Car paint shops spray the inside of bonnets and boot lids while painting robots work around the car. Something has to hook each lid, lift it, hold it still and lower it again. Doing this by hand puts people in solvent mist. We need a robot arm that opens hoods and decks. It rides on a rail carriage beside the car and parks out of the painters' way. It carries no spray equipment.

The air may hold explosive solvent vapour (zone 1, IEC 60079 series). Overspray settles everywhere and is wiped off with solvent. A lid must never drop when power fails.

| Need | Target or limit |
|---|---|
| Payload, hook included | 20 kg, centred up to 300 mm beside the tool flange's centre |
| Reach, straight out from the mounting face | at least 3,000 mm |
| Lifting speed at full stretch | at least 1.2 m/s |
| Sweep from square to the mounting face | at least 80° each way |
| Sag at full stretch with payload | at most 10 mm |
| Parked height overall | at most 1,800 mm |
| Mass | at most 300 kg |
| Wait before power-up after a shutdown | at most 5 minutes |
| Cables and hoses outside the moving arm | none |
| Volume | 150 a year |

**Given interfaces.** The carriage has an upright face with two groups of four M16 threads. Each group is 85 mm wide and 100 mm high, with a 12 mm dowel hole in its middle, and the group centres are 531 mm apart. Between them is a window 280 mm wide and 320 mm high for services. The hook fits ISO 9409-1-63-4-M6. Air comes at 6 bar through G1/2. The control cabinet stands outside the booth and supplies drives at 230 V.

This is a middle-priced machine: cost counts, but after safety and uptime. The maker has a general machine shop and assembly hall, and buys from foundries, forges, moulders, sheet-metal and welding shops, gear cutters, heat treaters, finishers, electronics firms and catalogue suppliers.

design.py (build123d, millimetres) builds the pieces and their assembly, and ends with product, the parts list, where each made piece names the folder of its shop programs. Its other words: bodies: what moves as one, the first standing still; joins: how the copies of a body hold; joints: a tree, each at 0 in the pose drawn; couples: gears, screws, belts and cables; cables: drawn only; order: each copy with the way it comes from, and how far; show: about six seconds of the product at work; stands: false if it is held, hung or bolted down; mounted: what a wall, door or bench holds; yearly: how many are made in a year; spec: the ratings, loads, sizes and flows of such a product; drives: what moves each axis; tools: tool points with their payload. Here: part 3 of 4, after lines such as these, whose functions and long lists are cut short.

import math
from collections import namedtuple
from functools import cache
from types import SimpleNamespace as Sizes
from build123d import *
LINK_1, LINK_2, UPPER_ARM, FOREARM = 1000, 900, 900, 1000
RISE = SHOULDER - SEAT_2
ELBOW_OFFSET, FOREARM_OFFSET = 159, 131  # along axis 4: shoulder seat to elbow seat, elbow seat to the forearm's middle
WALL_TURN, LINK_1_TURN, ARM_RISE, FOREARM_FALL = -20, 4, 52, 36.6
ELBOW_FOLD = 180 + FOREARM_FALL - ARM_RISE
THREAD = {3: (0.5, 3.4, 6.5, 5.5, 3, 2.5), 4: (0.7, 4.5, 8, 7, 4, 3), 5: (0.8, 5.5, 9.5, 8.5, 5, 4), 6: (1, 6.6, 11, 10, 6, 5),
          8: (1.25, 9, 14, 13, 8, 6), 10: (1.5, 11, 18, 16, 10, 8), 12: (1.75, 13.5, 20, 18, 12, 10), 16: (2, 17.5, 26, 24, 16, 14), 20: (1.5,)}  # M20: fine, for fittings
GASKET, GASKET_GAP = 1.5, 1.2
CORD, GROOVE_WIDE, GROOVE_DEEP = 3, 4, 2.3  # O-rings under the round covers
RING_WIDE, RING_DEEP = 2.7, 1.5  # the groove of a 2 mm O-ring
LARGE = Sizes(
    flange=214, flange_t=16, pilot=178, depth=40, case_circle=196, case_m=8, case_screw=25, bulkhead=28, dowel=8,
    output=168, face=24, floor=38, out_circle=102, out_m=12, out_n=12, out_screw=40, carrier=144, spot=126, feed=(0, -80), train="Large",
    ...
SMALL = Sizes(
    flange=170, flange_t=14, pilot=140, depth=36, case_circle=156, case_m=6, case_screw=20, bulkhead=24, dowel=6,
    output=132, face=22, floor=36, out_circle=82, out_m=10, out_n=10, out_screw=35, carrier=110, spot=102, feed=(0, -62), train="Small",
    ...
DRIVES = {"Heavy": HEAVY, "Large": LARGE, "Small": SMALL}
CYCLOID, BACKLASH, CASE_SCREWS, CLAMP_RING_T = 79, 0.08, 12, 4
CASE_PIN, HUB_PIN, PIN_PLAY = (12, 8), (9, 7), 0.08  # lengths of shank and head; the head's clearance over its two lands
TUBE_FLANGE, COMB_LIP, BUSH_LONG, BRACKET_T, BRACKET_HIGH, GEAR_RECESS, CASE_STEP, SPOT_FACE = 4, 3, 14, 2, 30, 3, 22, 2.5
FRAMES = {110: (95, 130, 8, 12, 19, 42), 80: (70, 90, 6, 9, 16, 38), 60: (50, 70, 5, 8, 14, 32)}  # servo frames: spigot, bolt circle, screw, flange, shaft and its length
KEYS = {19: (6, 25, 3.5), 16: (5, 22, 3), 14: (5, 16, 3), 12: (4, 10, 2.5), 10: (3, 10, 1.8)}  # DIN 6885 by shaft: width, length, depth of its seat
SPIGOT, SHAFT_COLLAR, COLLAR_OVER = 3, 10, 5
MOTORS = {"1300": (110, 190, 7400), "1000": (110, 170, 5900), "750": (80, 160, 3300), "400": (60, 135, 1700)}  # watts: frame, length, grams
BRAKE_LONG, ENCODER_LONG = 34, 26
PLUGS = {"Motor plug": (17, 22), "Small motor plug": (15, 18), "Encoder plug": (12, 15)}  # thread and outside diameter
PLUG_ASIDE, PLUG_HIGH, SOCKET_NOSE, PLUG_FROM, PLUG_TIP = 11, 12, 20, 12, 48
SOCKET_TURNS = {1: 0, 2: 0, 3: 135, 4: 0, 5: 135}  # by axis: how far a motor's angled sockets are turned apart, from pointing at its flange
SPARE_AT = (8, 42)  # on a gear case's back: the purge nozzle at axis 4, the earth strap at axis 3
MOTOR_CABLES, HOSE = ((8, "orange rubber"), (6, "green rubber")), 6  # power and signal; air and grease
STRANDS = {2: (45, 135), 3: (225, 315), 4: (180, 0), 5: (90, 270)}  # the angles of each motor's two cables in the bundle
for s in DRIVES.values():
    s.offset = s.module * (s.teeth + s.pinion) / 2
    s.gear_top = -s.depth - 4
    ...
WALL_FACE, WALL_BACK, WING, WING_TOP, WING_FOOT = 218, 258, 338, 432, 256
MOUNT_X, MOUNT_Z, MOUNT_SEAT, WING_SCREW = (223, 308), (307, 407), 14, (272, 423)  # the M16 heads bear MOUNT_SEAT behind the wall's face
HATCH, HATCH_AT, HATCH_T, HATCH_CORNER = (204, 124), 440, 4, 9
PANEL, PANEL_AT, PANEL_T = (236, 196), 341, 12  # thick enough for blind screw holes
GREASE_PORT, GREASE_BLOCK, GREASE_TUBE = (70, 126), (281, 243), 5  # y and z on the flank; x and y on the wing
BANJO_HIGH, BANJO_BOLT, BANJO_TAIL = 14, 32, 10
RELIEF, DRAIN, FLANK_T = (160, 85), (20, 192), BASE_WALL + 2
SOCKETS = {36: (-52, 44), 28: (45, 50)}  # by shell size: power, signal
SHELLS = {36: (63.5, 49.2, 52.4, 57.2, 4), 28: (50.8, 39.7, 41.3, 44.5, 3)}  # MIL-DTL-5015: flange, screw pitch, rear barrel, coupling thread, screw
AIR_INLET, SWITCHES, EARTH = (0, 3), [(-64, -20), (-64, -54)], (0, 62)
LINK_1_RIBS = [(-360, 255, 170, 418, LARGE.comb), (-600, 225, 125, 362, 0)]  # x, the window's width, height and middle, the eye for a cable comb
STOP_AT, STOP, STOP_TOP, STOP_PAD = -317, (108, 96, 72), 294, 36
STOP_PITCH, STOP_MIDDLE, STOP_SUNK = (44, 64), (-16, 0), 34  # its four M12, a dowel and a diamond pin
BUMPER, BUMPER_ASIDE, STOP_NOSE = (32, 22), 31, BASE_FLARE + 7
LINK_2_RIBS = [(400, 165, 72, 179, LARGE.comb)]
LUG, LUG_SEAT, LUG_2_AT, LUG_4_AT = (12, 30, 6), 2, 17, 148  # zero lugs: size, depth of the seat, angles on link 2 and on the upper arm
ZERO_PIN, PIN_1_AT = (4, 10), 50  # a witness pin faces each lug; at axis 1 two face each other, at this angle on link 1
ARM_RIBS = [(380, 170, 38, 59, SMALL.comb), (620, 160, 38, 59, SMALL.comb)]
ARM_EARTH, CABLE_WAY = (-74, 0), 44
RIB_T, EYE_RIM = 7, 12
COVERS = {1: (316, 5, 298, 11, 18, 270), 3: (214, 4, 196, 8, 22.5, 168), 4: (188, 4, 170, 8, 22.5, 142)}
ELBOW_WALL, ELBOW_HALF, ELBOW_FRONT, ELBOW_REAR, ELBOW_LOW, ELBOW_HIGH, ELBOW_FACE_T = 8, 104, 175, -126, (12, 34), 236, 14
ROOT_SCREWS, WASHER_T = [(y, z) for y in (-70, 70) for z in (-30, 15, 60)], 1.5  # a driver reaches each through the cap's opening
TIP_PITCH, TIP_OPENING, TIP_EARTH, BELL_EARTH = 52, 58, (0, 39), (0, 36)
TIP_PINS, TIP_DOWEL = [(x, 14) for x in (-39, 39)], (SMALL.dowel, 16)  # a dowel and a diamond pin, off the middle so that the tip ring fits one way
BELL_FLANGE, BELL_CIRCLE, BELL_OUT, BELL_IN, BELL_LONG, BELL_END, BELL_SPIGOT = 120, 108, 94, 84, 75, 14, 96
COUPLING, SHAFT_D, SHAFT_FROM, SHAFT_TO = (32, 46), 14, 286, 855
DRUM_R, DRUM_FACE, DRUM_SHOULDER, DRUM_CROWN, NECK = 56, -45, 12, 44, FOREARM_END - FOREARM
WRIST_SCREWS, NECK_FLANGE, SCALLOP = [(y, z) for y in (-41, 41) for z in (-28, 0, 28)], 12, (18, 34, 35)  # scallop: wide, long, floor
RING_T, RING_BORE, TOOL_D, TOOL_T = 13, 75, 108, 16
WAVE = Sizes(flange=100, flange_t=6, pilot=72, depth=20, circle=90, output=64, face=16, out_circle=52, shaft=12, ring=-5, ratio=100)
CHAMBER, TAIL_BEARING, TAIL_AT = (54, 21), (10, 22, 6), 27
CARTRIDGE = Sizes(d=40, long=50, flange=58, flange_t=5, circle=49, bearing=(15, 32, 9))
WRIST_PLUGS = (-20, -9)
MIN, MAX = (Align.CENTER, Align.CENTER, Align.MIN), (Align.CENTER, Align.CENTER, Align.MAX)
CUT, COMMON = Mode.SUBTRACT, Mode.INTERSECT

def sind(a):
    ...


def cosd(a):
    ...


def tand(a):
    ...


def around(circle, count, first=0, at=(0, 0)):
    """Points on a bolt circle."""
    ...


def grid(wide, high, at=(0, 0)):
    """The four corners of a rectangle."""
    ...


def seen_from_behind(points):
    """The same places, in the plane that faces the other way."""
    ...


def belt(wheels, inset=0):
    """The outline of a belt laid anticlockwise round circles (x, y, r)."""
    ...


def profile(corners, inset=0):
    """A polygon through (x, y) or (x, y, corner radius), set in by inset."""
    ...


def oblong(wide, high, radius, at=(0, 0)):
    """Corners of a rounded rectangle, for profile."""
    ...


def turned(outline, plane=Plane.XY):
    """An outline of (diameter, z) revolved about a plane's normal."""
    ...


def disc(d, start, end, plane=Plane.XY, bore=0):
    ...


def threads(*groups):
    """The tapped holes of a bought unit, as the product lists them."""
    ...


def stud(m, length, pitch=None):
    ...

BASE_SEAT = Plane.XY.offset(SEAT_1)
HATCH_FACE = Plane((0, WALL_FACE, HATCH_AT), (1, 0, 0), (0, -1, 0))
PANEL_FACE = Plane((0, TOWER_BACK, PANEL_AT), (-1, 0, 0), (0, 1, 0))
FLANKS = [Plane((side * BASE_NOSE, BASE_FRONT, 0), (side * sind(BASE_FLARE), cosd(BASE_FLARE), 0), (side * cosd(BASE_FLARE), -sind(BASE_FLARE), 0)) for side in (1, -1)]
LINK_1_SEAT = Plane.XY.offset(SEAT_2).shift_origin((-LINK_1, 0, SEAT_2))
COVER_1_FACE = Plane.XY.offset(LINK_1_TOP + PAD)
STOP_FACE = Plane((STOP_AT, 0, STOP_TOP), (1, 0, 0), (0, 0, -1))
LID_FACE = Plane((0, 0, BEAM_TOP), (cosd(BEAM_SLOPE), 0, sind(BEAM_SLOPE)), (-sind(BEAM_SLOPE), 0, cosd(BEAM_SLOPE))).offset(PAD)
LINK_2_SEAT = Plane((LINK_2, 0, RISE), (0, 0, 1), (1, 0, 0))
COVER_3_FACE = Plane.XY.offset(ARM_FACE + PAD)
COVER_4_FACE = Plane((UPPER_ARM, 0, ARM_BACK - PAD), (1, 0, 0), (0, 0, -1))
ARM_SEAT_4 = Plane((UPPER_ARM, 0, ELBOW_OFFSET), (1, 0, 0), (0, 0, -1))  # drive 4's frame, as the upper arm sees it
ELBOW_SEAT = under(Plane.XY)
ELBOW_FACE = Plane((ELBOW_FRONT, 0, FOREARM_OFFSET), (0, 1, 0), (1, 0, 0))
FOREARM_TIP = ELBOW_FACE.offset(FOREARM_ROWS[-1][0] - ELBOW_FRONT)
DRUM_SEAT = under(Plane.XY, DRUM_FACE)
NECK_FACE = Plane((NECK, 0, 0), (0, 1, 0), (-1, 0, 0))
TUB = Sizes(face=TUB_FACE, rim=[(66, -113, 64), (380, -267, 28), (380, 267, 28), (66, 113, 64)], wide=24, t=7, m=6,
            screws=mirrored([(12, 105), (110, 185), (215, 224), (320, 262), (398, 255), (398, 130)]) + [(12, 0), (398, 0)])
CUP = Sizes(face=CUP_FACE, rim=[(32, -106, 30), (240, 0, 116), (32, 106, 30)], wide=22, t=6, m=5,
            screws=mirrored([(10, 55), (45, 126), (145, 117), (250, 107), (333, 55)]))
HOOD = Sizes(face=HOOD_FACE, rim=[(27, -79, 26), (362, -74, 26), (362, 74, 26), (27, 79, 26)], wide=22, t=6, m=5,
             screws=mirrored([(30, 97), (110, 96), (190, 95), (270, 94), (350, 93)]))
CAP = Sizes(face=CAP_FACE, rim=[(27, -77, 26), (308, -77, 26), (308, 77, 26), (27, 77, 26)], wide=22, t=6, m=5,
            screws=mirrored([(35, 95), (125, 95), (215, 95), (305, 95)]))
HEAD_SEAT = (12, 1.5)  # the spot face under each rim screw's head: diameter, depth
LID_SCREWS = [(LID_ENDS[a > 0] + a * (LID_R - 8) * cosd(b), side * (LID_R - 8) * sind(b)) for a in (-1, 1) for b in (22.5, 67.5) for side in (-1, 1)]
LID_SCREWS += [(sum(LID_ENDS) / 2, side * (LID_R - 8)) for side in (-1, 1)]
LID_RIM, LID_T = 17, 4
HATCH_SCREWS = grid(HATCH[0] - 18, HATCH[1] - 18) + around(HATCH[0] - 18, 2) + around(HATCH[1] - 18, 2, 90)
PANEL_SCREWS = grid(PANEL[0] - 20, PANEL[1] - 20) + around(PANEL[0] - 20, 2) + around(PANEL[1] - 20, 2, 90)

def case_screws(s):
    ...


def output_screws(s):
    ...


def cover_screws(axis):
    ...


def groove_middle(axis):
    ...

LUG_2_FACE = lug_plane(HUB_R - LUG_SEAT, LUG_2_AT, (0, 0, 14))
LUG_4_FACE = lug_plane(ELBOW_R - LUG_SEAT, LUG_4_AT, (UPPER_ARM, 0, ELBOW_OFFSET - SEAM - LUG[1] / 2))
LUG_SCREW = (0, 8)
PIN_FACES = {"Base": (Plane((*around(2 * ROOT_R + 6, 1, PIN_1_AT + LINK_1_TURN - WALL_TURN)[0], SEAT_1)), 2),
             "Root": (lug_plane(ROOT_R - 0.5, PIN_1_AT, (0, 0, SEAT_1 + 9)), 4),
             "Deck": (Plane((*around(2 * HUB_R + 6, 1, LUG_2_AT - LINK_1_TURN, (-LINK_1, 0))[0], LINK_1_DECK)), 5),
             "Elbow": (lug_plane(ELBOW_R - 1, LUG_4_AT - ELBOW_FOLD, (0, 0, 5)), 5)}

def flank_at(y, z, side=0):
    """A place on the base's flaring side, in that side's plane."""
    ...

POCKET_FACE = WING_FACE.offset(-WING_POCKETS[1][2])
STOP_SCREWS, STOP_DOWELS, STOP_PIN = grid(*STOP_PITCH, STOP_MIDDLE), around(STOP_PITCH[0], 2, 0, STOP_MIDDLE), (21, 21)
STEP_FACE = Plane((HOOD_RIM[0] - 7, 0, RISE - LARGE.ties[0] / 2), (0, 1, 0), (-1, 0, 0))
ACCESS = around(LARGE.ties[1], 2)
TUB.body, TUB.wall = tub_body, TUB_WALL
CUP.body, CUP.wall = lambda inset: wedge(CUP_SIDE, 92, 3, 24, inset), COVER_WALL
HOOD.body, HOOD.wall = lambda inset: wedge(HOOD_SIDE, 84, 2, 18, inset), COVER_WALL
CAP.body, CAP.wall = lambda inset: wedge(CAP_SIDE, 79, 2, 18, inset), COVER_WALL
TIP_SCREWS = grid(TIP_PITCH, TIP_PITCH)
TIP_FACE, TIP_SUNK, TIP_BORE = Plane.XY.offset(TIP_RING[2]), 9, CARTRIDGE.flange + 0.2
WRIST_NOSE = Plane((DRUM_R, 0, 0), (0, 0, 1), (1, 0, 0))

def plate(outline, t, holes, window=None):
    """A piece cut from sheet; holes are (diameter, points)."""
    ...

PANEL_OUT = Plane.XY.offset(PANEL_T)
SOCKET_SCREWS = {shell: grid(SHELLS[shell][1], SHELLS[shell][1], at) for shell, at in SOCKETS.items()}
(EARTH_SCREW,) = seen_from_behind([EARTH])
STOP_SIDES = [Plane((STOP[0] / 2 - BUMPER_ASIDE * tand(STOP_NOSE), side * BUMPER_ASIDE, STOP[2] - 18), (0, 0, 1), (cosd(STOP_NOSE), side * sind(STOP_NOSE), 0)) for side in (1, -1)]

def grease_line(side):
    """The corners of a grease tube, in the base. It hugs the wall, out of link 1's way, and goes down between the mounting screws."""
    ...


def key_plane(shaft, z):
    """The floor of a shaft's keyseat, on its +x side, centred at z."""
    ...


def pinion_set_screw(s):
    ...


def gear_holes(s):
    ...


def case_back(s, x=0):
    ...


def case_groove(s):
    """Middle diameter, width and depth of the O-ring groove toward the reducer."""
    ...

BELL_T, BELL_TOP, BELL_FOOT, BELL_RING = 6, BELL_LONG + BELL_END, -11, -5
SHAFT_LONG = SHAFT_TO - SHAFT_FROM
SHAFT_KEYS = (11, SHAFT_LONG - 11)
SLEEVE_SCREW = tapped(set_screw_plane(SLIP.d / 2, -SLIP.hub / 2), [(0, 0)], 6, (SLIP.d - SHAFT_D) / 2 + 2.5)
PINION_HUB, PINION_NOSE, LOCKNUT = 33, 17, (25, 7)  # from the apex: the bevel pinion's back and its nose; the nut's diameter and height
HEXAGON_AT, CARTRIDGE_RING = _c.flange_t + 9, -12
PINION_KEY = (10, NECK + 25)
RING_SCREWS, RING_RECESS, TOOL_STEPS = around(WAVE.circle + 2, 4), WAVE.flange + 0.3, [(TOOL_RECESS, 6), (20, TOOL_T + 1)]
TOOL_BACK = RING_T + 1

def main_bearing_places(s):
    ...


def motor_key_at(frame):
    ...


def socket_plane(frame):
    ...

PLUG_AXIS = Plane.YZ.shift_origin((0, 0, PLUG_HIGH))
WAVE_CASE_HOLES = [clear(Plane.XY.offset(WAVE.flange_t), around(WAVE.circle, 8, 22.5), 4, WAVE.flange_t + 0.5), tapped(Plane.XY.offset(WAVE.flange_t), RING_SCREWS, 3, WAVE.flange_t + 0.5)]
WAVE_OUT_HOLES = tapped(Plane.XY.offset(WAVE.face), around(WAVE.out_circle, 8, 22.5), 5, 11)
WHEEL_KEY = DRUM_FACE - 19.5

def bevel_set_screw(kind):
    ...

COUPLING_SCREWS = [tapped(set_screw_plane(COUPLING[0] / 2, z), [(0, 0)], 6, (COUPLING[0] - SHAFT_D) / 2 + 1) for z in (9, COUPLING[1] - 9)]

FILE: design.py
def fitting(m, thread, flats, high, top=(), bore=0):
    """A hexagon on a threaded stud, with round steps (diameter, height) above it."""
    with BuildPart() as body:
        with BuildSketch():
            RegularPolygon(flats / 2, 6, major_radius=False)
        extrude(amount=high)
        Cylinder(m / 2, thread, align=MAX)
        for d, step in top:
            add(disc(d, high, high + step))
            high += step
        if bore:
            Cylinder(bore / 2, 200, mode=CUT)
    return body.part


@cache
def make_grease_nipple():
    return fitting(6, 6, 7, 4, [(4.5, 3), (6.5, 4)])


@cache
def make_hose_union():
    return fitting(6, 6, 11, 8, [(11, 10)], 3)


@cache
def make_drain_union():
    return fitting(12, 10, 17, 8, [(17, 14)], 9)


@cache
def make_grease_drain():
    """Through the base's flank, with a hose's tail inside and a cap that lifts under the old grease."""
    with BuildPart() as drain:
        add(fitting(20, FLANK_T + 1, 24, 8, [(20, 12)]))
        add(disc(12, -FLANK_T - 12, -FLANK_T))
        add(disc(9, -FLANK_T - 12, 18), mode=CUT)
    return drain.part


@cache
def make_purge_nozzle():
    """Its stud only holds it; the air leaves by the cross hole."""
    with BuildPart() as nozzle:
        add(fitting(6, 6, 11, 8, [(11, 10)]))
        add([disc(4, 2, 18), disc(4, -8, 8, Plane.XZ.shift_origin((0, 0, 4)))], mode=CUT)
    return nozzle.part


@cache
def make_air_inlet():
    """G1/2 outside, a push-in nose for the purge tube inside."""
    with BuildPart() as union:
        add(fitting(20, PANEL_T + 1, 27, 20))
        add(disc(13, -PANEL_T - 8, -PANEL_T))
        add(turned([(0, -20), (4, -20), (4, 5), (20.96, 5), (20.96, 20), (0, 20)]), mode=CUT)
    return union.part


@cache
def make_relief_valve():
    return fitting(20, FLANK_T + 1, 27, 10, [(30, 30), (34, 8)], 14)


@cache
def make_pressure_switch():
    return fitting(10, PANEL_T, 19, 6, [(28, 18)])


@cache
def make_socket(shell):
    flange, pitch, barrel, front, m = SHELLS[shell]
    with BuildPart() as socket:
        add(plate(profile(oblong(flange, flange, 5)), 4, [(THREAD[m][1], grid(pitch, pitch))]))
        add(turned([(0, -PANEL_T - 3), (barrel, -PANEL_T - 3), (barrel, 1), (front, 1), (front, 23), (front - 6, 23), (front - 6, 10), (0, 10)]))
        with Locations((0, front / 2 - 3.5, 16)):
            Box(3, 3, 14)  # its key
    return socket.part


@cache
def make_earth_lug():
    with BuildPart() as lug:
        add(plate(belt([(0, 0, 6), (0, -14, 3.5)]), 2, [(6.4, [(0, 0)])]))
        with Locations((0, -14, 2)):
            Box(5, 6, 4, align=MIN)
    return lug.part


@cache
def make_bumper():
    with BuildPart() as bumper:
        Cylinder(BUMPER[0] / 2, BUMPER[1], align=MIN)
        fillet(bumper.edges().group_by(Axis.Z)[-1], 3)
        Cylinder(4, 10, align=MAX)
    return bumper.part


@cache
def make_grease_block():
    """Its nipple feeds both tubes: the near one leads to reducer 1, the far one to its gears."""
    with BuildPart() as block:
        Box(30, 24, 14, align=MIN)
        Cylinder(4, 10, align=MAX)
        add(disc(10, 14, 24))
        add([disc(GREASE_TUBE, 4, 13, Plane.XZ.shift_origin((x, 0, 7))) for x in (-8, 8)], mode=CUT)
    return block.part


@cache
def make_dust_cap():
    return turned([(10, 0), (30, 0), (27, 15), (24, 17), (0, 17), (0, 10), (10, 10)])


@cache
def make_banjo():
    """Its tube comes in along +x."""
    with BuildPart() as banjo:
        Cylinder(7, BANJO_HIGH, align=MIN)
        add(disc(9, 0, 16, Plane.YZ.shift_origin((0, 0, 7))))
        add(disc(GREASE_TUBE, 9, 16, Plane.YZ.shift_origin((0, 0, 7))), mode=CUT)
        Cylinder(4.1, BANJO_HIGH, align=MIN, mode=CUT)
    return banjo.part


@cache
def make_banjo_bolt():
    """Long enough to pass the base's wall; a hose goes on its tail."""
    with BuildPart() as banjo_bolt:
        add(fitting(8, BANJO_BOLT, 12, 5))
        add(disc(5, -BANJO_BOLT - BANJO_TAIL, -BANJO_BOLT))
    return banjo_bolt.part


# ================================================================ where everything sits, and the order of assembly
BASE = Rot(0, 0, WALL_TURN)
AT_LINK_1 = Rot(0, 0, LINK_1_TURN)
AT_LINK_2 = AT_LINK_1 * Location(LINK_1_SEAT) * Rot(0, 0, -LINK_1_TURN)
AT_ARM = AT_LINK_2 * Location(LINK_2_SEAT) * Rot(0, 0, ARM_RISE - 90)
AT_ELBOW = AT_ARM * Pos(UPPER_ARM, 0, ELBOW_OFFSET) * Rot(0, 0, ELBOW_FOLD)
AT_WRIST = AT_ELBOW * Pos(FOREARM, 0, FOREARM_OFFSET)
AT_DRUM, AT_NECK, AT_BELL = AT_WRIST * Location(DRUM_SEAT), AT_WRIST * Location(NECK_FACE), AT_ELBOW * Location(ELBOW_FACE)
AT_PANEL = BASE * Location(PANEL_FACE.offset(GASKET_GAP))
FLIP, UP, DOWN = Rot(180, 0, 0), (0, 0, 1), (0, 0, -1)

# axis: size, motor, its turn, the body and the frame that carry the drive, the body and the frame that it drives
AXES = {1: ("Heavy", "1300", -90, "base", BASE * Location(BASE_SEAT), "link 1", AT_LINK_1 * Location(BASE_SEAT)),
        2: ("Large", "1000", 180, "link 1", AT_LINK_1 * Location(LINK_1_SEAT), "link 2", AT_LINK_2),
        3: ("Large", "1300", 0, "link 2", AT_LINK_2 * Location(LINK_2_SEAT), "upper arm", AT_ARM),
        4: ("Small", "750", 0, "forearm", AT_ELBOW * Location(ELBOW_SEAT), "upper arm", AT_ARM * Location(ARM_SEAT_4))}
places, bodies, joins, screws, pins, o_rings, plugs, geared = {}, {"base": []}, [], {}, {}, {}, {}, {}


def point(frame, *at):
    return (frame * Pos(*at)).position


def way(frame, along=UP):
    return (point(frame, *along) - frame.position).normalized()


# ---------------------------------------------------------------- the cable bundle's way
def rounded(corners, radius):
    """Points with directions along a run of (body, corner), with each bend an arc."""
    through = [(corners[0][0], corners[0][1], (corners[1][1] - corners[0][1]).normalized())]
    for (_, before), (body, at), (_, after) in zip(corners, corners[1:], corners[2:]):
        a, b = (at - before).normalized(), (after - at).normalized()
        half = math.degrees(math.acos(min(a.dot(b), 1))) / 2
        if half < 0.5:
            through.append((body, at, a))
        else:
            middle = at + (b - a).normalized() * radius * (1 / cosd(half) - 1)
            through += [(body, at - a * radius * tand(half), a)] + [(body, middle, (a + b).normalized())] * (half > 20) + [(body, at + b * radius * tand(half), b)]
    return through + [(corners[-1][0], corners[-1][1], (corners[-1][1] - corners[-2][1]).normalized())]


def on(body, frame, *spots):
    return [(body, point(frame, *spot)) for spot in spots]


def clamp_heights(s):
    """Where the bundle runs on a drive's axis: in the bracket's comb, and in the cable tube."""
    return s.back - BRACKET_HIGH + BRACKET_T / 2, s.face - 2


def through_axis(axis):
    size, _, _, body, at, driven, out = AXES[axis]
    ends = [(body, point(at, 0, 0, clamp_heights(DRIVES[size])[0])), (driven, point(out, 0, 0, clamp_heights(DRIVES[size])[1]))]
    return ends[::-1] if axis == 4 else ends


def eye(rib, *beside):
    """Places along a link, level with the eye of a rib."""
    return [(rib[0] + x, 0, rib[3]) for x in beside]


# The bundle's middle line. Eight cables lie round the purge tube as far as link 2, four from there on. Behind each joint it makes a slack bow.
WIDE_LAY, CLOSE_LAY, BEND, STRAP_AT, BOW = 12.5, 9, 24.5, 315, 70
first = on("base", BASE, (0, 256, 312), (0, 256, 258), (0, 180, 258), (0, 90, 131), (0, 0, 131)) + through_axis(1)
first += on("link 1", AT_LINK_1, (0, 0, 525), (-170, 0, 525), *eye(LINK_1_RIBS[0], 60, 0, -60), (-560, 0, 376), (-680, 0, 344.5), (-830, 74, 272), (-972, 74, 246), (-LINK_1, 0, 234)) + through_axis(2)
first += on("link 2", AT_LINK_2, (0, 0, 100), (170, BOW, 128), *eye(LINK_2_RIBS[0], -60, 0, 30))
second = on("link 2", AT_LINK_2, (520, 0, 200), (600, 0, 234), (715, 0, RISE)) + through_axis(3)
second += on("upper arm", AT_ARM, (0, 0, 69), (125, 0, 69), (230, BOW, 62), *eye(ARM_RIBS[0], -45, 0), *eye(ARM_RIBS[1], 0, 45), (770, BOW, 59), (UPPER_ARM, 0, 59)) + through_axis(4)
trunk, across = [], way(BASE, (1, 0, 0))
for lay, run in ((WIDE_LAY, first), (CLOSE_LAY, second)):
    for body, at, along in rounded(run, BEND + lay):
        if trunk:
            last = trunk[-1].along
            across = across - (last + along) * (across.dot(along) / (1 + last.dot(along)))
        trunk.append(Sizes(body=body, at=at, along=along, across=across, lay=lay))


def station(at):
    return min(range(len(trunk)), key=lambda k: (trunk[k].at - at).length)


# ---------------------------------------------------------------- the steps that all joints share
def fit(piece, at, body, *joined):
    """Places a copy on a body, joins it to others as (copy, how), and gives its name."""
    places.setdefault(piece, []).append(at)
    name = f"{piece}-{len(places[piece])}"
    bodies.setdefault(body, []).append(name)
    joins.extend([name, other, how] for other, how in joined)
    return name


def put(copies, frame=None, along=UP, travel=60):
    step = {"put": [copies] if isinstance(copies, str) else list(copies)}
    return step | {"from": way(frame, along), "travel": travel} if frame else step


def put_by(copies, frame, *moves):
    return put(copies) | {"path": [point(frame, *move) - frame.position for move in moves]}


def group(name, steps):
    return {"group": name, "steps": steps}


def bolt(m, length, frame, points, z, body, kind="ISO4762", travel=None):
    """Screws whose heads bear at height z of a frame, as one step."""
    piece = f"{ {'ISO4762': 'Cap', 'ISO7380': 'Button', 'ISO4026': 'Set'}[kind]} screw M{m}x{length}"
    screws[piece] = (kind, m, length)
    return put([fit(piece, frame * Pos(*p, z), body) for p in points], frame, UP, travel or length + 10)


def o_ring(bore, cord, frame, body):
    o_rings[piece := f"O-ring {bore:g}x{cord:g}"] = (bore, cord)
    return fit(piece, frame, body)


def spigot_ring(bore, frame, z, body):
    return o_ring(round(bore - 2 * RING_DEEP - 0.3), 2, frame * Pos(0, 0, z), body)


def key(shaft, frame, z, body, on):
    wide, long, _ = KEYS[shaft]
    return put(fit(f"Key {wide}x{long}", frame * Location(key_plane(shaft, z)), body, (on, "press")), frame, (1, 0, 0), 15)


def set_screw(holes, frame, shaft, length, body):
    """A set screw whose tip bears on the shaft."""
    radius = holes.plane.origin.Y
    return bolt(holes.d, length, frame * Location(holes.plane), holes.points, shaft / 2 + length - radius, body, "ISO4026")


def bearing(name, frame, shaft, housing, pressed=None):
    """Both rings; shaft is (body, copy) and housing a body. The outer ring slides in its seat, unless it is pressed into a copy."""
    return [fit(f"Bearing {name} outer", frame, housing, *[(pressed, "press")] * bool(pressed)), fit(f"Bearing {name} inner", frame, shaft[0], (shaft[1], "press"))]


def witness_pin(name, frame, body, casting):
    face, out = PIN_FACES[name]
    at = frame * Location(face)
    return put(fit("Dowel {}x{}".format(*ZERO_PIN), at * Pos(0, 0, out - ZERO_PIN[1]), body, (casting, "press")), at, UP, 12)


def diamond_pin(d, lengths, frame, body, casting):
    """Pressed into a casting's face, with its relieved sides in line with the pilot or dowel that centres the piece."""
    pins[piece := f"Diamond pin {d}x{sum(lengths)}"] = (d, *lengths)
    return put(fit(piece, frame, body, (casting, "press")), frame, UP, 45)


def pinned(casting, *axes):
    """A driven link takes its pins on the bench, where an anvil backs the hub; they slip into the reducers' outputs."""
    steps = [put(casting)]
    for size, *_, driven, out in (AXES[axis] for axis in axes):
        s = DRIVES[size]
        steps.append(diamond_pin(s.dowel, HUB_PIN, out * Pos(*s.dowel_at, s.face) * FLIP, driven, casting))
    return group(driven, steps)


def comb(piece, at, body, holder, toward=-1):
    """Closes a comb round the bundle, and pushes it into its hole."""
    t = trunk[station(at)]
    frame = Location(Plane(t.at, t.across, t.along))
    return put(fit(piece, frame, body, (holder, "press")), frame, (0, 0, toward), 25)


def rib_comb(piece, rib, frame, body, casting, toward=-1):
    return comb(piece, point(frame, *eye(rib, 0)[0]), body, casting, toward)


def plug_kinds(watts):
    return "Motor plug" if MOTORS[watts][0] > 80 else "Small motor plug", "Encoder plug"


def motor(axis, watts, frame, turn, body):
    """A servomotor with brake and encoder, and the key in its shaft; turn is the shaft's own frame."""
    size, long, _ = MOTORS[watts]
    back = frame * Pos(0, 0, BRAKE_LONG + ENCODER_LONG - long)
    pad = back * Pos(0, 0, -BRAKE_LONG) * Location(socket_plane(size))
    plugs[axis] = [pad * Pos(0, side * PLUG_ASIDE, 0) * Rot(0, 0, side * SOCKET_TURNS[axis]) for side in (1, -1)]
    parts = [fit(f"Motor {watts} stator", frame, body), fit(f"Motor {watts} rotor", turn, f"rotor {axis}"),
             fit(f"Motor {watts} brake", back, body), fit(f"Motor {watts} encoder", back * Pos(0, 0, -BRAKE_LONG), body),
             *(fit(f"Motor {watts} {use} socket", at, body) for use, at in zip(("power", "signal"), plugs[axis]))]
    geared[axis] = Sizes(stator=parts[0], rotor=parts[1], shaft=frame, watts=watts)
    return [put(parts), key(FRAMES[size][4], turn, motor_key_at(size), f"rotor {axis}", parts[1])]


def plug_in(axis, body):
    """The power and the signal plug of a motor; neither fits the other's socket."""
    moves = [(10, 0, 0)] + [(0, 0, 24), (-200, 0, 0)] * (SOCKET_TURNS[axis] == 0)
    return [put_by(fit(piece, at * Location(PLUG_AXIS.offset(PLUG_FROM)), body), at, *moves) for piece, at in zip(plug_kinds(geared[axis].watts), plugs[axis])]


def train_frame(axis):
    """The frame of a drive's gears, gear case and motor: it lies deeper behind a deeper reducer."""
    s = DRIVES[AXES[axis][0]]
    return AXES[axis][4] * Pos(0, 0, DRIVES[s.train].depth - s.depth)


def reducer(axis, casting):
    """The reducer with its centre gear and that gear's bearing, built on the bench and bolted into its seat. Fresh grease enters at the reducer."""
    size, _, _, body, at, driven, out = AXES[axis]
    s, gear = DRIVES[size], f"gear {axis}"
    pin = diamond_pin(s.dowel, CASE_PIN, at * Pos(-s.case_circle / 2, 0), body, casting)
    unit = [fit(f"{size} reducer case", at, body), fit(f"{size} reducer output", out, driven), fit(f"{size} reducer input", at, gear),
            *(fit(f"{size} main bearing", at * Pos(0, 0, z), body) for z in main_bearing_places(s))]
    wheel = fit(f"{s.train} centre gear", train_frame(axis), gear)
    bench = [put(unit), put(wheel, at, DOWN), bolt(s.sleeve_m, s.sleeve_screw, at * FLIP, around(s.sleeve_circle, 6), s.wide - s.gear_top - gear_holes(s).sunk, gear),
             put(bearing(BEARING_NAMES[s.bearing], at * Pos(0, 0, s.pocket_floor - s.bearing[2]), (gear, wheel), body), at, DOWN),
             put(fit("Hose union" if axis == 1 else "Grease nipple", at * Pos(*s.feed, -s.depth) * FLIP, body), at, DOWN, 20),
             put(o_ring(s.pilot - 5, 3, at * Pos(0, 0, -5), body), at, DOWN, 90)]
    steps = [pin, group(f"reducer {axis}", bench), put(f"@reducer {axis}", at, UP, s.depth + 70),
             bolt(s.case_m, s.case_screw, at, case_screws(s), s.flange_t - s.case_m, body, travel=50), put(fit(f"{size} seam seal", at, body), at, UP, 40)]
    return steps, unit, wheel


def gear_train(axis, unit, wheel, *case_path):
    """The gear case with its seal, which slides over the centre gear's bearing, then the motor with its pinion."""
    reducer_size, watts, turn, body = AXES[axis][:4]
    size, at = DRIVES[reducer_size].train, train_frame(axis)
    s, rotor, back = DRIVES[size], f"rotor {axis}", at * Location(case_back(DRIVES[size]))
    case = fit(f"{size} gear case", at, body)
    floor = s.pocket_floor - s.bearing[2]
    bench = [put(case), put(fit(f"{size} lip seal", at * Pos(0, 0, floor - 1 - s.seal[2]), body, (case, "press")), at),
             put(o_ring(case_groove(s)[0] - 2, 2, at * Pos(0, 0, -s.depth - 0.5), body), at, UP, 10),
             put(bracket := fit(f"{size} cable bracket", at * Pos(0, 0, s.back), body), back), bolt(5, 10, back, [(-s.foot[0], y) for y in (s.foot[1], -s.foot[1])], BRACKET_T, body)]
    (outlet,) = seen_from_behind([s.grease])  # the old grease leaves by the wide port; its plug is taken out for greasing
    if axis == 1:
        bench.append(put([fit("Hose union", back * Pos(*s.grease), body), fit("Drain union", back * Pos(*outlet), body)], back, UP, 30))
    else:
        bench += [bolt(6, 8, back, [s.grease], 0, body, "ISO7380"), bolt(12, 12, back, [outlet], 0, body, "ISO4026")]
    if axis == 3:
        bench += earth_lug(back * Pos(*SPARE_AT) * Rot(0, 0, -90), body)
    if axis == 4:
        bench.append(put(fit("Purge nozzle", back * Pos(*SPARE_AT), body), back, UP, 30))
    shaft = at * Pos(s.offset, 0, 0) * Rot(0, 0, 180 / s.pinion)
    face = at * Pos(s.offset, 0, s.back) * Rot(0, 0, turn)
    spigot, bolts, m, t, _, _ = FRAMES[s.frame]
    drive = motor(axis, watts, face, shaft * Pos(0, 0, s.back), body)
    drive += [put(small := fit(f"{size} pinion", shaft, rotor), at), set_screw(pinion_set_screw(s), shaft, s.shaft, 8, rotor), put(o_ring(spigot + 1.5, 2, face * Pos(0, 0, -0.5), body), at)]
    vars(geared[axis]).update(pinion=small, wheel=wheel, unit=unit, bracket=bracket)
    return [group(f"gear case {axis}", bench), put_by(f"@gear case {axis}", at, *case_path), bolt(s.bolt_m, s.bolt_screw, back, grid(*s.ties), -s.bolt_m - 1, body),
            group(f"motor {axis}", drive), put(f"@motor {axis}", at, DOWN, 320), bolt(m, 3 * m + (1 if m == 8 else 2), face * FLIP, around(bolts, 4, 45), t, body),
            *plug_in(axis, body)]


def driven_link(axis, reach):
    """Bolts the link to the reducer, pushes in the cable tube, and closes bush and comb round the cables."""
    size, _, _, body, at, driven, out = AXES[axis]
    s, tube = DRIVES[size], fit(f"{size} cable tube", out, driven)
    return [put(fit(f"{size} clamp ring", out * Pos(0, 0, s.floor), driven), out, UP, reach + 40),
            bolt(s.out_m, s.out_screw, out, output_screws(s), s.floor + CLAMP_RING_T, driven, travel=reach + 50),
            group(f"tube {axis}", [put(tube), put(spigot_ring(s.tube, out, s.tube_ring, driven), out, DOWN, 160)]), put(f"@tube {axis}", out, UP, reach + 180),
            bolt(5, 12, out, around(s.tube_circle, 4, 45), s.floor + TUBE_FLANGE, driven, travel=reach + 20),
            put(fit(f"{s.train} cable bush", out * Pos(0, 0, s.floor + TUBE_FLANGE), driven, (tube, "press")), at, UP, 30),
            comb(COMBS[axis], point(at, 0, 0, clamp_heights(s)[0]), body, geared[axis].bracket, 1 if axis == 4 else -1)]


def earth_lug(frame, body, down=False):
    """A ring terminal on a screw of its own, with its barrel up or down; gives the two steps."""
    return [put(fit("Earth lug", frame * Pos(0, 0, 2) * Rot(0, 180, 0) if down else frame, body), frame, UP, 20), bolt(6, 8, frame, [(0, 0)], 2, body)]


def close(piece, gasket, frame, m, length, points, t, body, kind="ISO4762", travel=60):
    """A cover on its gasket; frame is the casting's face."""
    return [put(fit(gasket, frame * Pos(0, 0, (GASKET_GAP - GASKET) / 2), body), frame, UP, travel), put(fit(piece, frame * Pos(0, 0, GASKET_GAP), body), frame, UP, travel),
            bolt(m, length, frame, points, GASKET_GAP + t, body, kind)]


def close_motor(piece, gasket, cover, link, body):
    return close(piece, gasket, link * Location(cover.face), cover.m, 16, cover.screws, cover.t - HEAD_SEAT[1], body, "ISO7380", 300)


def close_round(axis, frame, body):
    ring = o_ring(groove_middle(axis) - CORD, CORD, frame * Pos(0, 0, CORD / 2 - GROOVE_DEEP), body)
    return [put(ring, frame, UP, 8), put(fit(f"Axis {axis} cover", frame, body), frame, UP, 40), bolt(6, 12, frame, cover_screws(axis), COVERS[axis][1], body)]


BEARING_NAMES = {LARGE.bearing: "6811", SMALL.bearing: "6808", CARTRIDGE.bearing: "6002", TAIL_BEARING: "6900"}
COMBS = {1: "Wide comb", 2: "Wide comb", 3: "Close comb", 4: "Small comb"}

# ---------------------------------------------------------------- the base with its plates and grease line
order = [put(base := fit("Base", BASE, "base")), witness_pin("Base", BASE, "base", base), bolt(6, 6, BASE * Location(POCKET_FACE), [WING_SCREW], 0, "base", "ISO7380")]
order += close("Hatch", "Hatch gasket", BASE * Location(HATCH_FACE), 5, 12, HATCH_SCREWS, HATCH_T, "base")
outside, inside = AT_PANEL * Location(PANEL_OUT), AT_PANEL * FLIP
panel = [put(fit("Connector panel", AT_PANEL, "base")),
         put([fit(piece, outside * Pos(*at), "base") for piece, at in zip(("Power socket", "Signal socket", "Air inlet"), (*SOCKETS.values(), AIR_INLET))], outside),
         *(bolt(SHELLS[shell][4], 10, outside, points, 4, "base") for shell, points in SOCKET_SCREWS.items()),
         put([*(fit("Pressure switch", inside * Pos(*p), "base") for p in seen_from_behind(SWITCHES)), fit("Earth lug", inside * Pos(*EARTH_SCREW) * Rot(0, 0, 180), "base")], inside),
         bolt(6, 8, inside, [EARTH_SCREW], 2, "base")]
far_flank = BASE * Location(FLANKS[1])
AT_RELIEF, AT_DRAIN = (far_flank * Pos(*flank_at(*at, 1)) for at in (RELIEF, DRAIN))
order += [put([fit("Relief valve", AT_RELIEF, "base"), fit("Grease drain", AT_DRAIN, "base")], far_flank)]
block = fit("Grease block", BASE * Pos(*GREASE_BLOCK, WING_TOP), "base")
order += [put(block, BASE, UP, 20), put(fit("Dust cap", BASE * Pos(*GREASE_BLOCK, WING_TOP + 14), "base", (block, "press")), BASE, UP, 20)]
for side, piece in enumerate(("Near grease tube", "Far grease tube")):
    tube, (*_, bend, end) = fit(piece, BASE, "base", (block, "crimp")), grease_line(side)
    port = BASE * Location(Plane(FLANKS[side].from_local_coords(flank_at(*GREASE_PORT, side)), bend - end, FLANKS[side].z_dir))
    order += [put_by(tube, BASE, (0, -30, 0), (0, -200, 300)), put(fit("Banjo", port, "base", (tube, "crimp")), port, (-1, 0, 0), 20), put(fit("Banjo bolt", port * Pos(0, 0, BANJO_HIGH), "base"), port, UP, 50)]

# ---------------------------------------------------------------- axis 1 and link 1
steps, *parts = reducer(1, base)
order += steps + gear_train(1, *parts, (0, 0, -300))
order += [pinned(link_1 := fit("Link 1", AT_LINK_1, "link 1"), 1), put("@link 1", BASE, UP, 260), *driven_link(1, 230), rib_comb("Wide rib comb", LINK_1_RIBS[0], AT_LINK_1, "link 1", link_1),
          *close_round(1, AT_LINK_1 * Location(COVER_1_FACE), "link 1"), *(witness_pin(name, AT_LINK_1, "link 1", link_1) for name in ("Root", "Deck"))]
stop = AT_LINK_1 * Location(STOP_FACE)
order += [put(fit("Dowel 12x40", stop * Pos(*STOP_DOWELS[0], -20), "link 1", (link_1, "press")), stop, UP, 30), diamond_pin(12, STOP_PIN, stop * Pos(*STOP_DOWELS[1]), "link 1", link_1),
          put(fit("Stop block", stop, "link 1"), stop), bolt(12, 60, stop, STOP_SCREWS, STOP[2] - STOP_SUNK, "link 1")]
order += [put(fit("Bumper", stop * Location(face), "link 1"), stop * Location(face), UP, 15) for face in STOP_SIDES]

# ---------------------------------------------------------------- axis 2 and link 2
steps, *parts = reducer(2, link_1)
order += steps + gear_train(2, *parts, (0, 0, -35), (20, 0, -10), (0, 0, -200))
order += [pinned(link_2 := fit("Link 2", AT_LINK_2, "link 2"), 2), put("@link 2", BASE, UP, 260), *driven_link(2, 130), rib_comb("Middle rib comb", LINK_2_RIBS[0], AT_LINK_2, "link 2", link_2, 1)]
lug = AT_LINK_2 * Location(LUG_2_FACE)
order += [put(fit("Zero lug", lug, "link 2"), lug, UP, 15), bolt(5, 16, lug, [LUG_SCREW], LUG[2], "link 2", "ISO7380")]

# ---------------------------------------------------------------- axis 3 and the upper arm
steps, *parts = reducer(3, link_2)
order += steps + gear_train(3, *parts, (0, 0, -45), (250, 0, 0)) + [bolt(10, 10, AT_LINK_2 * Location(STEP_FACE), ACCESS, -6, "link 2", "ISO4026")]
order += [pinned(upper_arm := fit("Upper arm", AT_ARM, "upper arm"), 3, 4), put("@upper arm", AT_ARM, UP, 200),
          *driven_link(3, 60), *earth_lug(AT_ARM * Pos(*ARM_EARTH, LARGE.floor + SPOT_FACE), "upper arm")]

lug = AT_ARM * Location(LUG_4_FACE) * Rot(0, 0, 180)
order += [put(fit("Zero lug", lug, "upper arm"), lug, UP, 15), bolt(5, 16, lug, [LUG_SCREW], LUG[2], "upper arm", "ISO7380")]

# ---------------------------------------------------------------- the elbow, built on the bench with motor 5, forearm and drive 4
elbow = [put(housing := fit("Elbow housing", AT_ELBOW, "forearm")), witness_pin("Elbow", AT_ELBOW, "forearm", housing)]
face_5, spin = AT_BELL * Pos(0, 0, BELL_LONG) * Rot(0, 0, -90), AT_BELL * Pos(0, 0, BELL_LONG)
bell = motor(5, "400", face_5, spin, "forearm")
hub, long_shaft = spin * Pos(0, 0, SHAFT_COLLAR), AT_BELL * Pos(0, 0, SHAFT_FROM - ELBOW_FRONT)
bell += [put(o_ring(FRAMES[60][0] + 1.5, 2, spin * Pos(0, 0, -0.5), "forearm"), hub), put(fit("Coupling", hub, "rotor 5"), hub), set_screw(COUPLING_SCREWS[0], hub, SHAFT_D, 8, "rotor 5"),
         put(fit("Motor bell", AT_BELL, "forearm"), AT_BELL, UP, 160), bolt(5, 16, spin * FLIP, around(FRAMES[60][1], 4, 45), FRAMES[60][3], "forearm", travel=160),
         put(spigot_ring(BELL_SPIGOT, AT_BELL, BELL_RING, "forearm"), AT_BELL, DOWN, 80), *earth_lug(AT_BELL * Pos(*BELL_EARTH, BELL_TOP) * Rot(0, 0, 90), "forearm")]
elbow += [group("bell", bell), put_by("@bell", AT_BELL, (0, 0, 15), (0, -16, 0), (0, 0, 110)), bolt(5, 12, AT_BELL, around(BELL_CIRCLE, 4, 45), BELL_T, "forearm")]
# The long shaft is made fast at both its hubs while it lies open; the forearm then slides over it.
far_end = long_shaft * Pos(0, 0, SHAFT_LONG)
shaft = [put(drive_shaft := fit("Drive shaft", long_shaft, "rotor 5")), *(key(SHAFT_D, long_shaft, z, "rotor 5", drive_shaft) for z in SHAFT_KEYS),
         put(fit("Slip sleeve", far_end, "rotor 5"), far_end), set_screw(SLEEVE_SCREW, far_end, SHAFT_D, 8, "rotor 5")]
elbow += [group("shaft", shaft), put("@shaft", AT_BELL), set_screw(COUPLING_SCREWS[1], hub, SHAFT_D, 8, "rotor 5")]
root, tip = AT_BELL * FLIP, AT_ELBOW * Location(FOREARM_TIP)
root_screws, ring_face = seen_from_behind(ROOT_SCREWS), tip * Location(TIP_FACE)
arm = [put(forearm := fit("Forearm", AT_ELBOW, "forearm")),
       put(fit("Dowel {}x{}".format(*TIP_DOWEL), tip * Pos(*TIP_PINS[0], -TIP_DOWEL[1] / 2), "forearm", (forearm, "press")), tip, UP, 20),
       diamond_pin(TIP_DOWEL[0], HUB_PIN, tip * Pos(*TIP_PINS[1]), "forearm", forearm),
       put(fit("Tip ring", tip, "forearm"), tip), bolt(6, 25, ring_face, TIP_SCREWS, -TIP_SUNK, "forearm")]
elbow += [group("forearm", arm), put("@forearm", AT_BELL, UP, 760), put([fit("Sealing washer", root * Pos(*p, ELBOW_FACE_T), "forearm") for p in root_screws], root, UP, 10),
          bolt(8, 30, root, root_screws, ELBOW_FACE_T + WASHER_T, "forearm"), *earth_lug(ring_face * Pos(*TIP_EARTH, -TIP_SUNK), "forearm", True)]
steps, *parts = reducer(4, housing)
elbow += steps + gear_train(4, *parts, (0, 0, -260)) + plug_in(5, "forearm")
order += [group("elbow", elbow), put("@elbow", AT_ARM, UP, 200), *driven_link(4, 110),
          *(rib_comb("Small rib comb", rib, AT_ARM, "upper arm", upper_arm, toward) for rib, toward in zip(ARM_RIBS, (-1, 1)))]

# ---------------------------------------------------------------- the wrist, built on the bench; its pointed hexagon finds the sleeve's funnel in the open tip
wrist = [put(fit("Wrist housing", AT_WRIST, "forearm"))]
wave = [fit("Circular spline", AT_DRUM, "forearm"), fit("Flexspline", AT_DRUM, "flange"), fit("Wave generator", AT_DRUM, "gear 5")]
bevel_wheel = fit("Bevel wheel", AT_WRIST, "gear 5")
unit = [put(wave), put(spigot_ring(WAVE.pilot, AT_DRUM, WAVE.ring, "forearm"), AT_DRUM, DOWN, 80), key(WAVE.shaft, AT_DRUM, WHEEL_KEY, "gear 5", wave[2]), put(bevel_wheel, AT_WRIST), set_screw(bevel_set_screw("wheel"), AT_WRIST, WAVE.shaft, 6, "gear 5"),
        put(bearing("6900", AT_WRIST * Pos(0, 0, TAIL_AT), ("gear 5", wave[2]), "forearm"), AT_WRIST, UP, 20)]
wrist += [group("wave gear", unit), put("@wave gear", AT_DRUM, UP, 110), bolt(4, 16, AT_DRUM, around(WAVE.circle, 8, 22.5), WAVE.flange_t, "forearm"),
          put(fit("Wrist ring", AT_DRUM, "forearm"), AT_DRUM), bolt(3, 8, AT_DRUM, RING_SCREWS, RING_T - 3.5, "forearm"),
          put(fit("Tool flange", AT_DRUM, "flange"), AT_DRUM), bolt(5, 16, AT_DRUM, around(WAVE.out_circle, 8, 22.5), TOOL_BACK + TOOL_T - 6, "flange"),
          bolt(6, 6, AT_WRIST * Location(WRIST_NOSE), [(z, 0) for z in WRIST_PLUGS], 0, "forearm", "ISO7380")]
apex = AT_NECK * Pos(0, 0, NECK)
spindle, sleeve = fit("Pinion shaft", AT_NECK, "rotor 5"), fit("Pinion cartridge", AT_NECK, "forearm")
bevel_pinion = fit("Bevel pinion", apex, "rotor 5")
cartridge = [put(spindle), put(bearing("6002", AT_NECK * Pos(0, 0, -CARTRIDGE.long), ("rotor 5", spindle), "forearm", sleeve), AT_NECK, UP, 110),
             put(fit("Pinion spacer", AT_NECK, "rotor 5"), AT_NECK, UP, 110), put(sleeve, AT_NECK, UP, 110),
             put(bearing("6002", AT_NECK * Pos(0, 0, CARTRIDGE.flange_t - CARTRIDGE.bearing[2]), ("rotor 5", spindle), "forearm", sleeve), AT_NECK),
             put(fit("Locknut", AT_NECK * Pos(0, 0, CARTRIDGE.flange_t), "rotor 5"), AT_NECK), key(PINION_KEY[0], AT_NECK, PINION_KEY[1], "rotor 5", spindle),
             put(spigot_ring(CARTRIDGE.d, AT_NECK, CARTRIDGE_RING, "forearm"), AT_NECK, DOWN, 70), put(bevel_pinion, AT_NECK, DOWN), set_screw(bevel_set_screw("pinion"), apex, 10, 6, "rotor 5")]
wrist += [group("cartridge", cartridge), put("@cartridge", AT_NECK, UP, 100), bolt(4, 12, AT_NECK, around(CARTRIDGE.circle, 4, 45), CARTRIDGE.flange_t, "forearm")]
order += [group("wrist", wrist), put("@wrist", AT_BELL, UP, 70)]
for y in (WRIST_SCREWS[0][0], WRIST_SCREWS[-1][0]):
    row = bolt(6, 25, ring_face, [p for p in WRIST_SCREWS if p[0] == y], NECK_FLANGE, "forearm")
    order.append(put_by(row["put"], ring_face, (0, 0, 25.5), (math.copysign(40, y), 0, 0)))

# ---------------------------------------------------------------- the panel, which has hung on the harness so far, and the covers
order += [put(fit("Panel gasket", AT_PANEL * Pos(0, 0, -(GASKET + GASKET_GAP) / 2), "base"), AT_PANEL), group("panel", panel), put("@panel", AT_PANEL),
          bolt(6, 20, outside, PANEL_SCREWS, 0, "base")]
order += close_motor("Tub", "Tub gasket", TUB, BASE, "base") + close_motor("Cup", "Cup gasket", CUP, AT_LINK_1, "link 1")
order += close("Axis 2 lid", "Lid gasket", AT_LINK_2 * Location(LID_FACE), 5, 12, LID_SCREWS, LID_T, "link 2", "ISO7380")
order += close_motor("Hood", "Hood gasket", HOOD, AT_LINK_2, "link 2") + close_motor("Elbow cap", "Cap gasket", CAP, AT_ELBOW, "forearm")
order += close_round(3, AT_ARM * Location(COVER_3_FACE), "upper arm") + close_round(4, AT_ARM * Location(COVER_4_FACE), "upper arm")


# ================================================================ cables
def strand(angle, last):
    """One cable's points in the bundle, up to a station; without an angle it is the middle one."""
    aside = lambda t: Vector() if angle is None else (t.across * cosd(angle) + t.along.cross(t.across) * sind(angle)) * t.lay
    return [(t.body, t.at + aside(t), t.along) for t in trunk[:last + 1]]


def cable(d, finish, *runs):
    return {"d": d, "finish": finish, "through": [[body, tuple(at), tuple(along)] for run in runs for body, at, along in run]}


def from_panel(at, z, to):
    """From a socket on the panel down to the start of a strand."""
    x, y, high = (BASE.inverse() * Pos(to[0][1])).position
    start = (BASE.inverse() * AT_PANEL * Pos(*at, z)).position
    return rounded(on("base", BASE, start, (start.X, y, start.Z), (x, y, high + 13), (x, y, high)), 18.5 if z < -5 else BEND)[:-1]


def plug_end(body, socket, straight=14):
    return on(body, socket, (PLUG_TIP + straight, 0, PLUG_HIGH), (PLUG_TIP, 0, PLUG_HIGH))


def to_plug(run, ahead, corners, socket, straight):
    """Out of the bundle, by the given corners, into a motor's plug."""
    body, at, along = run[-1]
    return rounded([(body, at), (body, at + along * ahead), *corners, *plug_end(body, socket, straight)], BEND)[1:]


def lead(d, finish, corners):
    return cable(d, finish, rounded(corners, 3 * d + 0.2))


# Electrics. The cabinet feeds everything through the two sockets; amplifiers, brake outputs, safety board, purge timer, backup battery and barriers stay in it.
#   Motor rails, 3 x 230 V from five amplifiers: motor 1 7 A (18 A for 3 s), motor 3 7 A (capped at 10.3 A), motor 2 5.5 A (15 A), motor 4 4 A (10 A), motor 5 2.6 A (5 A).
#     The amplifiers fuse and limit them. Each has a power cable (4 x 1.5 + 2 x 0.25 mm2) from the power socket, where the phases of motors 1 to 4
#     lie on 23 A poles, to a plug of 20 A (motors 1 to 3) or 14 A. Its earth core bonds motor, gear case and link. The base has its own earth
#     screw on the panel, the upper arm a strap across axis 3, the forearm its bare end faces, and the wrist a wire from the motor bell to the tip ring.
#   Brake rail, 24 V, 0.8 A a brake, from the cabinet's brake outputs, on the pair in each power cable.
#   Encoder rail, 5 V, 0.15 A each, with the data pair, in a signal cable from the signal socket to each encoder.
#   Backup rail, 6 V, under 1 mA, from the cabinet's battery through a barrier to the signal socket, and on in each signal cable.
#   Stop circuit, 24 V through barriers, 20 mA: two pressure switches, by the signal socket, one in each channel of the cabinet's
#     stop chain. Open, either drops the drives' contactor and the brakes, and calls for a fresh purge.
#   Purge input, 24 V through a barrier, 20 mA: the flow switch in the relief valve, by the signal socket, to the purge timer.
#   Purge air: 6 bar at the G1/2 inlet drive 300 L/min through the middle tube to the nozzle in the elbow; it returns through the links to the
#     relief valve. Power comes on once the flow switch has shown 250 L/min for 4 minutes, over five times the 170 L in the arm.
#     The cabinet's regulator then holds 3 mbar.
# The harness is made up on the bench, and drawn in from the base, link by link, with its straight plugs ahead, one after the other.
# The cables bear 360 degrees of twist a metre. At mid-range a comb clamps them on each side of a joint, in a bracket and in a rib. Between
# the two each twists by itself, round the bend too, and the slack bow gives the few millimetres by which they wind up in the tube:
# 130, 265, 170 and 325 degrees a metre at axes 1 to 4. As drawn they follow the link from the bush on
cables = []
LEAVES = {2: station(point(AT_LINK_1, -560, 0, 376)), 3: station(point(AT_LINK_2, *eye(LINK_2_RIBS[0], 30)[0])), 4: len(trunk) - 1, 5: len(trunk) - 1}
for k, (d, finish) in enumerate(MOTOR_CABLES):
    poles = around(20, 5, 90, list(SOCKETS.values())[k])
    start, side = (BASE.inverse() * AT_PANEL * Pos(*poles[0], -3)).position, 1 - 2 * k
    aside = 52 - 20 * k
    run = on("base", BASE, start, (start.X, 276, start.Z), (aside, 276, 262), (aside, 190, 245))
    cables.append(cable(d, finish, rounded(run + plug_end("base", plugs[1][k]), BEND)))
    for axis, angles in STRANDS.items():
        run = strand(angles[k], LEAVES[axis])
        ahead, straight, corners = {2: (14, 30, on("link 1", AT_LINK_1, *[((-640, -35, 380), (-740, -35, 295)), ((-620, 35, 350), (-670, 25, 300))][k], (-800, -11 * side, 258))),
                                    3: (14, 39, on("link 2", AT_LINK_2, (500, -40 * side, 180 - 12 * k), (605, -41 * side, 249))), 4: (14, 14, []),
                                    5: (16, 20, on("forearm", AT_ELBOW, (0, 58 * side, 160)))}[axis]
        cables.append(cable(d, finish, from_panel(poles[axis - 1], -3, run), run, to_plug(run, ahead, corners, plugs[axis][k], straight)))
air = strand(None, len(trunk) - 1)
nozzle = [(*SPARE_AT, z - SMALL.back) for z in (55, 18)]
cables.append(cable(HOSE, "blue plastic", from_panel(AIR_INLET, -8, air), air, rounded([air[-1][:2], *on("forearm", AT_ELBOW, (0, 0, nozzle[0][2]), *nozzle)], 18.5)[1:]))


def into(at, z, high):
    """Straight into something on the panel."""
    return on("base", AT_PANEL, (*at, high), (*at, z))


def from_flank(frame, x, z, y):
    """From a fitting on the far flank, under the base's rib, to the tower's foot."""
    return on("base", frame, (x, 0, z), (x, 0, -50)) + on("base", BASE, (-150, y, 180), (-70, y + 50, 215))


power, signal = SOCKETS.values()
cables += [lead(3, "grey rubber", from_flank(AT_RELIEF, 8.5, -FLANK_T - 1, 125) + on("base", BASE, (-85, 255, 270), (-85, 270, 360)) + into((signal[0] + 4, signal[1] + 2), -3, -26)),  # flow switch
           *(lead(3, "grey rubber", into(at, -24, -37)[::-1] + on("base", AT_PANEL, (-20, 20 - 5 * k, -24)) + into((signal[0] - 4, signal[1] + 2 - 4 * k), -3, -16))
             for k, at in enumerate(SWITCHES)),  # pressure switches
           lead(3, "yellow rubber", into(power, -3, -20)[::-1] + into((EARTH[0], EARTH[1] - 14), -6, -20))]  # earth

# The earth strap across axis 3 lies in a gap of the bundle. The wrist's earth wire is a stiff one; a bow in the forearm's root, away from
# the long shaft, gives the slack to draw its lug out through the tip ring.
EARTH_BOW = [(300, 14, 167), (370, 50, 167), (440, 14, 166)]
gap = trunk[station(point(AT_ARM, 0, 0, clamp_heights(LARGE)[1]))]
gap = gap.at + (gap.across * cosd(STRAP_AT) + gap.along.cross(gap.across) * sind(STRAP_AT)) * (CLOSE_LAY + 2.5)
(_, lug_2, lug_3, lug_bell, lug_tip), out = places["Earth lug"], way(AT_ARM)
beside = lambda lug: gap + out * (point(lug, 0, -14, 17) - gap).dot(out)
barrel = lambda body, lug: on(body, lug, (0, -14, 6), (0, -14, 17))
cables += [lead(3, "yellow rubber", [*barrel("link 2", lug_2), ("link 2", beside(lug_2)), ("upper arm", beside(lug_3)), *barrel("upper arm", lug_3)[::-1]]),
           lead(3, "yellow rubber", barrel("forearm", lug_bell) + on("forearm", AT_ELBOW, *EARTH_BOW) + barrel("forearm", lug_tip)[::-1])]

# Grease goes from the near banjo to reducer 1 and from the far one to its gears. The old grease leaves by a short hose of 9 mm bore, at 0.3 bar.
for flank, union, side, corners in zip(FLANKS, places["Hose union"], (0, 1), ([(130, 110, 200)], [(-110, 0, 110)])):
    tail = BANJO_HIGH - BANJO_BOLT - BANJO_TAIL
    start = on("base", BASE * Location(flank), *((*flank_at(*GREASE_PORT, side), z) for z in (tail, tail - 30)))
    cables.append(lead(HOSE, "white plastic", start + on("base", BASE, *corners) + on("base", union, (0, 0, 55), (0, 0, 18))))
cables.append(lead(12, "white plastic", on("base", places["Drain union"][0], (0, 0, 22), (0, 0, 72)) + on("base", AT_DRAIN, (0, 0, -FLANK_T - 32), (0, 0, -FLANK_T - 12))))

# ================================================================ pieces
def made(material, finish, *names, **more):
    return {name: {"folder": name.lower().replace(" ", "_"), "material": material, "finish": finish, **more} for name in names}


def bought(name, finish, material, grams, tapped_holes=None):
    return {"bought": name, "finish": finish, "material": material, "grams": grams} | ({"threads": tapped_holes} if tapped_holes else {})


def plug_thread(plug, male):
    ends = [(x, 0, PLUG_HIGH) for x in (SOCKET_NOSE, PLUG_FROM - 1)] if male else [(0, 0, 0), (0, 0, SOCKET_NOSE - PLUG_FROM)]
    return [{"male": male, "d": PLUGS[plug][0], "pitch": 1, "from": ends[0], "to": ends[1]}]


pieces = {
    **made("aluminium A356", "cast aluminium", "Base", "Tub", "Link 1", "Cup", "Link 2", "Hood", "Upper arm", "Elbow housing", "Elbow cap"),
    **made("aluminium A356", "black paint", "Wrist housing"),
    **made("aluminium A356", "#2e2d31 paint", "Forearm"),
    **made("acetal (POM)", "#efe8d8 plastic", "Wrist ring"),
    **made("aluminium 6061-T6", "black anodised", "Tool flange", "Tip ring"),
    **made("aluminium 6061-T6", "aluminium", "Axis 1 cover", "Axis 2 lid", "Axis 3 cover", "Axis 4 cover", "Hatch", "Connector panel", "Large gear case", "Small gear case", "Motor bell", "Pinion cartridge"),
    **made("expanded PTFE", "white plastic", "Tub gasket", "Cup gasket", "Hood gasket", "Cap gasket", "Lid gasket", "Hatch gasket", "Panel gasket", flexible=True),
    **made("case-hardening steel 16MnCr5", "steel", "Large pinion", "Small pinion", "Large centre gear", "Small centre gear"),
    **made("steel C45", "steel", "Heavy cable tube", "Large cable tube", "Small cable tube", "Heavy clamp ring", "Large clamp ring", "Small clamp ring", "Drive shaft", "Slip sleeve", "Pinion shaft", "Pinion spacer"),
    **made("steel C45", "blackened steel", "Stop block"),
    **made("stainless steel 304", "stainless steel", "Zero lug", "Large cable bracket", "Small cable bracket", "Near grease tube", "Far grease tube"),
    "Circular spline": bought(WAVE_NAME := "sealed strain wave reducer unit, 100 mm, 100:1, crossed-roller output bearing, 100 Nm", "steel", "steel", 750, threads(*WAVE_CASE_HOLES)),
    "Flexspline": bought(WAVE_NAME, "steel", "steel", 480, threads(WAVE_OUT_HOLES)),
    "Wave generator": bought(WAVE_NAME, "steel", "steel", 220),
    "Bevel wheel": bought("stock bevel gear, module 1.5, 30 teeth, hardened, bore 12 keyed", "steel", "steel", 85, threads(bevel_set_screw("wheel"))),
    "Bevel pinion": bought("stock bevel gear, module 1.5, 20 teeth, hardened, bore 10 keyed", "steel", "steel", 45, threads(bevel_set_screw("pinion"))),
    "Coupling": bought("single-disc servo coupling 32 x 46, 6 Nm, bores 14 keyed, with set screws", "aluminium", "aluminium", 75, threads(*COUPLING_SCREWS)),
    "Locknut": bought("self-locking bearing locknut M15x1, 25 x 7", "steel", "steel", 12, [{"male": False, "d": 15, "pitch": 1, "from": (0, 0, LOCKNUT[1]), "to": (0, 0, 0)}]),
    **{name: bought(f"straight keyed plug M{PLUGS[name][0]}, {rating}", "nickel", "zinc", grams, plug_thread(name, False))
       for name, rating, grams in (("Motor plug", "6 poles, 630 V 20 A", 55), ("Small motor plug", "6 poles, 630 V 14 A", 35), ("Encoder plug", "8 poles, 30 V 2 A", 22))},
    "Power socket": bought("panel socket MIL-DTL-5015 shell 36, insert 36-9, with flange gasket, keyed, 31 poles, 500 V, fourteen of them 23 A and fourteen 13 A", "nickel", "aluminium", 230),
    "Signal socket": bought("panel socket MIL-DTL-5015 shell 28, insert 28-21, with flange gasket, keyed, 37 poles, 13 A", "nickel", "aluminium", 130),
    "Air inlet": bought("bulkhead union G1/2 to 6 mm push-in, with sealing ring", "brass", "brass", 80,
                        stud(20, PANEL_T + 1) + [{"male": False, "d": 20.955, "pitch": 1.814, "from": (0, 0, 20), "to": (0, 0, 5)}]),
    "Relief valve": bought("purge relief valve 5 mbar with flow switch 250 L/min, 24 V 0.1 A, spark arrester and sealing ring, M20x1.5", "stainless steel", "stainless steel", 220, stud(20, FLANK_T + 1)),
    "Pressure switch": bought("purge pressure switch 0.5 mbar, 24 V 0.1 A, M10 with sealing ring", "black plastic", "PA6", 45, stud(10, PANEL_T)),
    "Purge nozzle": bought("push-in purge nozzle 6 mm, M6", "brass", "brass", 12, stud(6, 6)),
    "Hose union": bought("hose union 6 mm, M6", "brass", "brass", 12, stud(6, 6)),
    "Drain union": bought("hose union 12 mm, M12", "brass", "brass", 30, stud(12, 10)),
    "Grease drain": bought("bulkhead grease relief 0.1 bar with 12 mm hose tail and sealing ring, M20x1.5", "zinc steel", "steel", 80, stud(20, FLANK_T + 1)),
    "Earth lug": bought("ring terminal M6, 2.5 mm2", "tin", "copper", 3),
    "Grease nipple": bought("grease nipple DIN 71412 A, M6", "zinc steel", "steel", 4, stud(6, 6)),
    "Grease block": bought("grease divider block with inlet nipple, two 5 mm compression ports, M8 stud", "zinc steel", "steel", 85, stud(8, 10)),
    "Dust cap": bought("dust cap 30 x 17", "#b3141c plastic", "LDPE", 8),
    "Banjo": bought("banjo compression fitting 5 mm", "zinc steel", "steel", 14),
    "Banjo bolt": bought(f"bulkhead banjo bolt M8x{BANJO_BOLT} with hose tail and sealing washers", "zinc steel", "steel", 14, stud(8, BANJO_BOLT)),
    "Bumper": bought("aluminium crush buffer {} x {}, 50 kN over 10 mm, on a steel stud M8, renewed after a blow".format(*BUMPER), "black anodised", "aluminium", 30, stud(8, 10)),
    "Wide comb": bought("slit cable grommet 40, nine holes", "black rubber", "rubber NBR", 8),
    "Close comb": bought("slit cable grommet 40, five holes", "black rubber", "rubber NBR", 10),
    "Small comb": bought("slit cable grommet 30, five holes", "black rubber", "rubber NBR", 5),
    **{f"{name} rib comb": bought(f"slit cable grommet {d} for a wall of {RIB_T}, {holes} holes", "black rubber", "rubber NBR", grams)
       for name, d, holes, grams in (("Wide", LARGE.comb, "nine", 13), ("Middle", LARGE.comb, "seven", 15), ("Small", SMALL.comb, "five", 8))},
    "Sealing washer": bought("bonded sealing washer M8, self-centring, 16 x 1.5, steel with FKM lip", "zinc steel", "steel", 2),
